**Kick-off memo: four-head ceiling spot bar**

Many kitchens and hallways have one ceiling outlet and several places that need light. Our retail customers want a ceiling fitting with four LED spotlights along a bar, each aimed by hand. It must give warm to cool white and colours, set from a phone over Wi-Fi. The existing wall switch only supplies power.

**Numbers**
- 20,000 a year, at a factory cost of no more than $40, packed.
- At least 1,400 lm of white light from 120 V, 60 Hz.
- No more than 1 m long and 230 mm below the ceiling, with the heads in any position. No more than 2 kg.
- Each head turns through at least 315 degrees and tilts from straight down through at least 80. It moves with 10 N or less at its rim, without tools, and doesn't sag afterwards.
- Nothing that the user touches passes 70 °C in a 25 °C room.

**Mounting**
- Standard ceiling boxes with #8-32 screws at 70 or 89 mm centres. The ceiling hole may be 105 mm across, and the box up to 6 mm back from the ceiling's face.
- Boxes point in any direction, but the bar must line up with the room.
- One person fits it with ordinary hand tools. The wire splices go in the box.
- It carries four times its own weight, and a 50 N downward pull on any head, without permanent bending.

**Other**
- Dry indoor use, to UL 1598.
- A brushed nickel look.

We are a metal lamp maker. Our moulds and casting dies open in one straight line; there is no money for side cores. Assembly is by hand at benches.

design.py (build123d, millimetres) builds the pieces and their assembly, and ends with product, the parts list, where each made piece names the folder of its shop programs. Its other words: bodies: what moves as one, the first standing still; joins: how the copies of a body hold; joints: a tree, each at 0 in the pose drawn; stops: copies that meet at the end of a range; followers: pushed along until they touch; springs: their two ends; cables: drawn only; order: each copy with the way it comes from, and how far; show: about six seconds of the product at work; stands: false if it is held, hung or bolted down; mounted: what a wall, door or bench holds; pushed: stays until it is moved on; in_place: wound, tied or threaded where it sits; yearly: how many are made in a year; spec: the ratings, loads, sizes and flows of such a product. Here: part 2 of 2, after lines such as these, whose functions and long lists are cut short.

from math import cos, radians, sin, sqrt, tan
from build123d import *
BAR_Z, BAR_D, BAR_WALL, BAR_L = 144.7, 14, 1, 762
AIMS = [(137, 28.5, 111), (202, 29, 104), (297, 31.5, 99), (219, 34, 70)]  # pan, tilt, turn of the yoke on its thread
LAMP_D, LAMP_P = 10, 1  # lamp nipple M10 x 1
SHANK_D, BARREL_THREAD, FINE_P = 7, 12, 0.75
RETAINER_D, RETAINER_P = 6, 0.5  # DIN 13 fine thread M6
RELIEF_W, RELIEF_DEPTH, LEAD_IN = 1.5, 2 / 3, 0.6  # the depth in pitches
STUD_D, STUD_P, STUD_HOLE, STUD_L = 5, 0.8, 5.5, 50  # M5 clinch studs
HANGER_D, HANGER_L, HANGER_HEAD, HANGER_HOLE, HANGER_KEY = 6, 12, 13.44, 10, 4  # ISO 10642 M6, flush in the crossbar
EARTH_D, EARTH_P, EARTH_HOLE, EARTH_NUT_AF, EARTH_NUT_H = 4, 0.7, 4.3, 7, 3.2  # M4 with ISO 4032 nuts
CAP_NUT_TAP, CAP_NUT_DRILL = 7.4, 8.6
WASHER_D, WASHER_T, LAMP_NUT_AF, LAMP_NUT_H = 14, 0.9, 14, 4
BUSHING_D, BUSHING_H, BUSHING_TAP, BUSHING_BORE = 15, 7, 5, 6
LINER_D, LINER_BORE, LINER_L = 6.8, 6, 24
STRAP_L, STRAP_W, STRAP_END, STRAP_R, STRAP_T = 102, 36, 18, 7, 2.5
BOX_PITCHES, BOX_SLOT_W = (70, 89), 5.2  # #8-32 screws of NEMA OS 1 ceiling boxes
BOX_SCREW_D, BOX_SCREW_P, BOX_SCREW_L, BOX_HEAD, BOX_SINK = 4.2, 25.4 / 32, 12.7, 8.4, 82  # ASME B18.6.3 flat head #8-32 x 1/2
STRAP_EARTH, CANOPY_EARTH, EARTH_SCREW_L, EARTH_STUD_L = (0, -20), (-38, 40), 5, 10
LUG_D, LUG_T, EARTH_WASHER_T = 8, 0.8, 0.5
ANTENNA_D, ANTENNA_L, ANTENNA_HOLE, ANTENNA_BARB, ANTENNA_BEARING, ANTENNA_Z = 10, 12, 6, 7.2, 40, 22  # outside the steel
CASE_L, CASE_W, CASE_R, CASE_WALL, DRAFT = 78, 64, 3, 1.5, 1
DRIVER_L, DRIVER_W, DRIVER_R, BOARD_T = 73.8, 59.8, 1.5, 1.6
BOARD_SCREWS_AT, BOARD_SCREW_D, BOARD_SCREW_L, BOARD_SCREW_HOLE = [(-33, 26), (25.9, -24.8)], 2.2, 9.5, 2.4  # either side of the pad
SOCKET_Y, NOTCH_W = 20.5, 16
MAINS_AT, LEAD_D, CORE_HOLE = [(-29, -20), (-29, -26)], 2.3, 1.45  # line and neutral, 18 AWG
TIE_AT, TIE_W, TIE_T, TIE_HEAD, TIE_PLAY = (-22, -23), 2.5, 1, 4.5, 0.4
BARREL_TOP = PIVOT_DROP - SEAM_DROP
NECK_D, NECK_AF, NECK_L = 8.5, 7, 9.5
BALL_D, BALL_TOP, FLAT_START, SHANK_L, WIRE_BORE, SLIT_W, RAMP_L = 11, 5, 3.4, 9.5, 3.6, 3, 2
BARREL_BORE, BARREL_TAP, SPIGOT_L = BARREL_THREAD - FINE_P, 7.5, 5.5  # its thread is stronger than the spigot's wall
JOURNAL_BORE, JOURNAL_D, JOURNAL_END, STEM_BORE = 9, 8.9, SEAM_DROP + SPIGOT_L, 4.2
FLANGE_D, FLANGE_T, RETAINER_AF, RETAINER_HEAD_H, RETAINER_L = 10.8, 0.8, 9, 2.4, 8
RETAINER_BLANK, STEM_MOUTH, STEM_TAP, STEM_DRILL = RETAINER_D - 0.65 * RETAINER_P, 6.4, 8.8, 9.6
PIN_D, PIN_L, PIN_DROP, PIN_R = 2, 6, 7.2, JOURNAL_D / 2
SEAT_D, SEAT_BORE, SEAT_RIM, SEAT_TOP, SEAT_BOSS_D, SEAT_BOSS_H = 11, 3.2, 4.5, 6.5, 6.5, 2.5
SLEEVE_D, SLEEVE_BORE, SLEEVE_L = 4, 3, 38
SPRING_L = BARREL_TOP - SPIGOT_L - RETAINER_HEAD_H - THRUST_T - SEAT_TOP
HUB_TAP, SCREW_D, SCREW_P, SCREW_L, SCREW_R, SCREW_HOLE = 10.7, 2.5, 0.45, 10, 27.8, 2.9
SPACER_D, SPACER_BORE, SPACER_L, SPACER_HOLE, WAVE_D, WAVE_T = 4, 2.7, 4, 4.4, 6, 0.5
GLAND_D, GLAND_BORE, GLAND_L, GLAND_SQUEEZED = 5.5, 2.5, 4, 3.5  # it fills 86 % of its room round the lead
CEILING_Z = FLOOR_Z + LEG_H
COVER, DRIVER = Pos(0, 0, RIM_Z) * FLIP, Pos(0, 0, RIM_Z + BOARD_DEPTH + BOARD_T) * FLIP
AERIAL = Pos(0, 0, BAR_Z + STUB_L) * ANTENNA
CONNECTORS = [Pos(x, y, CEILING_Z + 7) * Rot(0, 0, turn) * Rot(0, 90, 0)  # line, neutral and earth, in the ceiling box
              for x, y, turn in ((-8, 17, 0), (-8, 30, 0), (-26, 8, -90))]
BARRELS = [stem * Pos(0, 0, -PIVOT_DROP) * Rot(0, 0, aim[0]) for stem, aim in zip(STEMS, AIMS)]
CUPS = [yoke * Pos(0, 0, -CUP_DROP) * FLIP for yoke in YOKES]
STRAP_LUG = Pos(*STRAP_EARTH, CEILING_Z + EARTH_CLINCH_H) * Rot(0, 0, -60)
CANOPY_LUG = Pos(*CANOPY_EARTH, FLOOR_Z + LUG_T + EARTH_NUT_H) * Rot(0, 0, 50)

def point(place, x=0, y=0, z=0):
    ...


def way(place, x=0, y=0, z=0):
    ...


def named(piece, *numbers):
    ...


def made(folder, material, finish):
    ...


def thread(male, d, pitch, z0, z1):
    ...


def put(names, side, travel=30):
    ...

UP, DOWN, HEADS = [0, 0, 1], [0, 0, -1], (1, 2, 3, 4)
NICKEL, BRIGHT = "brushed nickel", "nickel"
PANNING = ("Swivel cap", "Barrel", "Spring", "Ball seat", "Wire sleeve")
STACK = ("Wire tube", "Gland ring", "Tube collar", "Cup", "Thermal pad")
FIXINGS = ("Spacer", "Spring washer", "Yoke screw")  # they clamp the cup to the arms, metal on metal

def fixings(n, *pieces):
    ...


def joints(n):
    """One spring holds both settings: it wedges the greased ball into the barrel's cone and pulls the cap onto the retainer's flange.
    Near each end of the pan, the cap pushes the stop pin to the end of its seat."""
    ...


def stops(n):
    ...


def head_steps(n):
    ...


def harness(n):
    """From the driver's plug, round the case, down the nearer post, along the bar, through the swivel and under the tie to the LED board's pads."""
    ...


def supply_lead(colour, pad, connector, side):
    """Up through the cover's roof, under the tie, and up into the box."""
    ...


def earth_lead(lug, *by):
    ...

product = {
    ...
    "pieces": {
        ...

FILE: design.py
        "Cap nut": {**made("cap_nut", "brass C360", BRIGHT), "threads": [thread(False, STUD_D, STUD_P, 0, CAP_NUT_TAP)]},
        "Driver tray": made("driver_tray", "PC V0", "white plastic"),
        "Driver cover": made("driver_cover", "PC V0", "white plastic"),
        "Driver board": made("driver_board", "FR4", "green plastic"),
        "Bar": made("bar", "mild steel S235", NICKEL),
        "End cap": made("end_cap", "brass C260", BRIGHT),
        "Post": made("post", "mild steel S235", NICKEL),

        "Stem": {**made("stem", "structural steel S355", NICKEL), "threads": [thread(False, RETAINER_D, RETAINER_P, RELIEF_W - JOURNAL_END, STEM_TAP - JOURNAL_END)]},
        "Retainer": {**made("retainer", "cold-heading steel C10C", "zinc steel"), "threads": [thread(True, RETAINER_D, RETAINER_P, RETAINER_P, RETAINER_L)]},
        "Swivel cap": {**made("swivel_cap", "brass C360", BRIGHT), "threads": [thread(True, BARREL_THREAD, FINE_P, -RELIEF_W, -SPIGOT_L)]},
        "Barrel": {**made("barrel", "free-cutting steel 11SMnPb30", BRIGHT),
                   "threads": [thread(False, BARREL_THREAD, FINE_P, BARREL_TOP, BARREL_TOP - BARREL_TAP)]},
        "Spring": made("spring", "spring steel", "steel"),
        "Ball seat": made("ball_seat", "acetal (POM)", "black plastic"),
        "Knuckle": {**made("knuckle", "brass C360", BRIGHT), "threads": [thread(True, SHANK_D, FINE_P, -NECK_L - RELIEF_W, -NECK_L - SHANK_L)]},
        "Yoke": {**made("yoke", "zinc", NICKEL), "threads": [thread(False, SHANK_D, FINE_P, -NECK_L, -NECK_L - HUB_TAP)]},
        "Wire tube": made("wire_tube", "mild steel S235", BRIGHT),
        "Tube collar": made("tube_collar", "brass C360", BRIGHT),
        "Cup": made("cup", "aluminium 3003-H14", NICKEL),  # the heat sink, anodised to the tone of the nickel
        "Thermal pad": made("thermal_pad", "silicone", "grey rubber"),  # soft ceramic-filled gap pad of 2 W/mK
        "Converter pad": made("converter_pad", "silicone", "grey rubber"),  # ultra-soft gap pad of 2 W/mK, 35 kPa at 20 %, one face self-adhesive
        "LED board": made("led_board", "FR4", "white plastic"),
        "Reflector": made("reflector", "PC", "white plastic"),
        "Diffuser": made("diffuser", "PP", "frosted white plastic"),  # a light-stabilised opal grade
        "Stud": {"bought": f"STUD M{STUD_D}x{STUD_L}"},
        "Hanger": {"bought": f"ISO10642 M{HANGER_D}x{HANGER_L}", "finish": "zinc steel"},
        "Clinch nut": {"bought": f"CLINCH M{HANGER_D}"},
        "Earth clinch nut": {"bought": f"CLINCH M{EARTH_D}"},
        "Box screw": {"bought": "flat head machine screw #8-32 x 1/2", "material": "cold-heading steel C10C", "finish": "zinc steel", "grams": 1.3,
                      "threads": [thread(True, BOX_SCREW_D, BOX_SCREW_P, -STRAP_T, -BOX_SCREW_L)]},
        "Board screw": {"bought": f"TAPPING {BOARD_SCREW_D}x{BOARD_SCREW_L}"},
        "Converter": {"bought": "AC/DC module HLK-30M24, 120 V to 24 V 1.25 A", "material": "PBT-GF30 V0", "finish": "black plastic", "grams": 70},
        "Antenna": {"bought": "push-in stub antenna 2.4 GHz with U.FL lead", "material": "TPE", "finish": "grey rubber", "grams": 2},
        "Earth nut": {"bought": f"ISO4032 M{EARTH_D}"},
        "Lamp nut": {"bought": "lamp nut M10 x 1, 14 across flats", "material": "mild steel S235", "finish": "zinc steel", "grams": 3,
                     "threads": [thread(False, LAMP_D, LAMP_P, 0, LAMP_NUT_H)]},
        "Earth screw": {"bought": f"ISO7045 M{EARTH_D}x{EARTH_SCREW_L}", "finish": "zinc steel"},  # dyed green
        "Earth washer": {"bought": "toothed lock washer DIN 6797 A 4.3", "material": "spring steel", "finish": "zinc steel", "grams": 0.1},
        "Yoke screw": {"bought": f"ISO7045 M{SCREW_D}x{SCREW_L}"},

        "Spring washer": {"bought": f"DIN137 M{SCREW_D}"},
        "Spacer": {"bought": f"round spacer {SPACER_BORE} x {SPACER_D} x {SPACER_L}", "material": "brass C360", "finish": "nickel", "grams": 0.3},
        "Gland ring": {"bought": f"silicone tube {GLAND_BORE} x {GLAND_D}", "material": "silicone", "finish": "black rubber", "grams": 0.1},
        **{tie: {"bought": f"cable tie {TIE_W} wide", "material": "PA6", "finish": "white plastic", "grams": 0.1} for tie in ("Cable tie", "Lead tie")},
        "Thrust washer": {"bought": "NYLON M5"},
        "Wire sleeve": {"bought": f"glass-braid silicone sleeving {SLEEVE_BORE} x {SLEEVE_L}", "material": "silicone", "finish": "black rubber", "grams": 0.3},
        "Post sleeve": {"bought": f"glass-braid silicone sleeving {LINER_BORE} x {LINER_L}", "material": "silicone", "finish": "black rubber", "grams": 0.3},
        "Stop pin": {"bought": f"ISO2338 {PIN_D}x{PIN_L}"},
        "Toothed washer": {"bought": "toothed lock washer 10.5 x 14", "material": "spring steel", "finish": "zinc steel", "grams": 0.4},
        "Earth stud": {"bought": "weld stud ISO 13918 PT M4 x 10", "material": "mild steel S235", "finish": "nickel", "grams": 1,
                       "threads": [thread(True, EARTH_D, EARTH_P, LUG_T, LUG_T + EARTH_STUD_L)]},
        "Earth lug": {"bought": "crimp ring terminal M4, 18 AWG", "material": "copper", "finish": "tin", "grams": 1},
        "Bushing": {"bought": "screw-on wire bushing M10 x 1", "material": "PA6", "finish": "black plastic", "grams": 1,
                    "threads": [thread(False, LAMP_D, LAMP_P, 0, BUSHING_TAP)]},
        "Wire connector": {"bought": "twist-on wire connector 600 V, 22 to 14 AWG", "material": "PP", "finish": "orange plastic", "grams": 1},
    },
    "bodies": {
        "frame": ["Strap-1"],
        **{f"barrel {n}": [f"{piece}-{n}" for piece in PANNING] for n in HEADS},
        **{f"head {n}": [f"{piece}-{n}" for piece in ("Knuckle", "Yoke", *STACK, "LED board", "Lead tie", "Reflector", "Diffuser")] + fixings(n, *FIXINGS)
           for n in HEADS},
        **{f"pin {n}": [f"Stop pin-{n}"] for n in HEADS},
    },

    "joins": [
        *[[stub, "Bar-1", "braze"] for stub in named("Post", 1, 2) + named("Stem", *HEADS)],  # copper, in a furnace
        *[[cap, "Bar-1", "press"] for cap in named("End cap", 1, 2)],
        *[[f"Wire sleeve-{n}", f"Ball seat-{n}", "rests"] for n in HEADS],
        *[[stud, "Crossbar-1", "press"] for stud in ("Stud-1", "Stud-2")], *[[nut, "Strap-1", "press"] for nut in ("Clinch nut-1", "Earth clinch nut-1")],
        *[[f"Post sleeve-{n}", f"Post-{n}", "press"] for n in (1, 2)],
        *[[f"{a}-{n}", f"{b}-{n}", "glue"] for n in HEADS  # screwed, with thread locker so that aiming can't undo them
          for a, b in (("Retainer", "Stem"), ("Barrel", "Swivel cap"), ("Yoke", "Knuckle"))],
        *[[f"Diffuser-{n}", f"Reflector-{n}", "snap"] for n in HEADS], *[[f"Lead tie-{n}", f"LED board-{n}", "tie"] for n in HEADS],
        ["Cable tie-1", "Driver cover-1", "tie"], ["Converter-1", "Driver board-1", "solder"], ["Antenna-1", "Canopy-1", "snap"],
        ["Converter pad-1", "Canopy-1", "glue"],  # by its self-adhesive face
        ["Earth stud-1", "Canopy-1", "weld"],  # capacitor discharge, which leaves no mark outside
    ],
    # The 10 degrees that a head can't pan to lie wherever its barrel's thread seats
    "joints": [joint for n in HEADS for joint in joints(n)],
    "stops": [stop for n in HEADS for stop in stops(n)],
    "followers": [{"joint": f"stop {n}", "between": [f"Stop pin-{n}", f"Swivel cap-{n}"], "pushed": True} for n in HEADS],
    "springs": [{"copy": f"Spring-{n}", "from": [f"barrel {n}", point(barrel, z=SEAT_TOP)], "to": ["frame", point(barrel, z=SEAT_TOP + SPRING_L)]}
                for n, barrel in zip(HEADS, BARRELS)],
    "cables": [  # supply and earth leads are 150 long and pushed up into the box
        *[harness(n) for n in HEADS],
        supply_lead("black", MAINS_AT[0], CONNECTORS[0], 1),
        supply_lead("white", MAINS_AT[1], CONNECTORS[1], -1),
        earth_lead(CANOPY_LUG, (point(CANOPY_LUG, -19, 0, 12), UP), ((-34, 22, CEILING_Z), [0.5, -0.2, 1])),
        earth_lead(STRAP_LUG, (point(CONNECTORS[2], y=10, z=-3), [-0.3, 1, 0])),
        {"d": 1.1, "finish": "grey plastic", "through": [  # antenna lead
            ["frame", point(AERIAL, z=-ANTENNA_HOLE), way(AERIAL, z=-1)], ["frame", point(DRIVER, CASE_L / 2 + 7, 0, 11), [0, -1, 0]],
            ["frame", point(DRIVER, CASE_L / 2, SOCKET_Y - 4, 11), [-1, 0, 0]], ["frame", point(DRIVER, 31, 4, BOARD_T + 3), UP]]},
    ],
    "order": [
        {"group": "bar", "steps": [{"put": ["Bar-1"]}, put(named("Post", 1, 2), UP), put(named("Stem", *HEADS), DOWN)]},
        {"put": ["@bar"]}, put(named("Post sleeve", 1, 2), UP),
        put(named("Stop pin", *HEADS), [1, 0, 0]),  # grease holds it until the cap shuts it in
        *[put(named(piece, *HEADS), DOWN) for piece in ("Swivel cap", "Retainer")],
        {"group": "canopy", "steps": [{"put": ["Canopy-1"]}, *[put([name], UP, 50) for name in (
            "Earth stud-1", "Earth nut-1", "Earth lug-2", "Earth washer-2", "Earth nut-2")], put(["Antenna-1"], way(AERIAL, z=1))]},
        put(["@canopy"], UP), put(["Backing plate-1"], UP, 50),
        put(named("Toothed washer", 1, 2), UP, 50), put(named("Lamp nut", 1, 2), UP, 50),
        {"group": "driver", "steps": [{"put": ["Driver board-1"]}, put(["Converter-1"], DOWN)]},
        {"group": "cover", "steps": [{"put": ["Driver cover-1"]}, {"put": ["Cable tie-1"], "in_place": "threaded"}]},
        *[put([name], UP, 50) for name in ("Converter pad-1", "Driver tray-1", "@driver")], put(named("Board screw", 1, 2), UP),
        put(["@cover"], UP, 50), put(named("Bushing", 1, 2), UP, 50),
        # The harness comes tested, with its plug on. Its tinned ends are drawn down the posts and out of the stems;
        # each swivel and each lamp, built on the bench, is slipped over its lead, which is then tied down and soldered to the LED board.
        *[step for n in HEADS for step in head_steps(n)],
        put(["End cap-1"], [0, 1, 0]), put(["End cap-2"], [0, -1, 0]),
        {"group": "strap", "steps": [{"put": ["Strap-1"]}, *[put([name], UP) for name in (
            "Clinch nut-1", "Earth clinch nut-1", "Earth lug-1", "Earth washer-1", "Earth screw-1")], put(named("Box screw", 1, 2), DOWN)]},
        {"group": "mount", "steps": [{"put": ["Crossbar-1"]}, put(named("Stud", 1, 2), UP, 60), put(["@strap"], UP), put(["Hanger-1"], DOWN)]},
        # On site the strap goes on the box, the hanger locks the crossbar, the leads are joined while the wire hook holds the fixture,
        # and the cap nuts draw it up to the ceiling
        put(["@mount"], UP, 60), put(named("Wire connector", 1, 2, 3), UP), put(named("Cap nut", 1, 2), DOWN),
    ],
    "show": [
        {"light": True, "seconds": 1},
        {"move": {f"tilt {n}": 50 for n in HEADS}, "seconds": 1.2},
        {"move": {"pan 1": 170, "pan 2": -150, "pan 3": -170, "pan 4": 110}, "seconds": 1.8},
        {"move": {f"tilt {n}": -AIMS[n - 1][1] for n in HEADS}, "seconds": 1},
        {"move": {f"{joint} {n}": 0 for joint in ("pan", "tilt") for n in HEADS}, "seconds": 1.5},
    ],
    "stands": False,
    "mounted": ["Strap-1", "Box screw-1", "Box screw-2", "Backing plate-1"],  # the box holds the strap, and the ceiling the plate's feet, which the cap nuts clamp to it
    "spec": {"volts": 120, "watts": 28, "ip": 20, "grams": 1570, "mates": [["Strap-1", f"holes {pitch}"] for pitch in BOX_PITCHES],
             "loads": [{"on": "Bar-1", "newtons": 70, "way": DOWN, "at": [0, 0, BAR_Z]},
                       {"on": "Cup-1", "newtons": 50, "way": DOWN, "at": point(CUPS[0])}]},  # a hand on an outer head
}
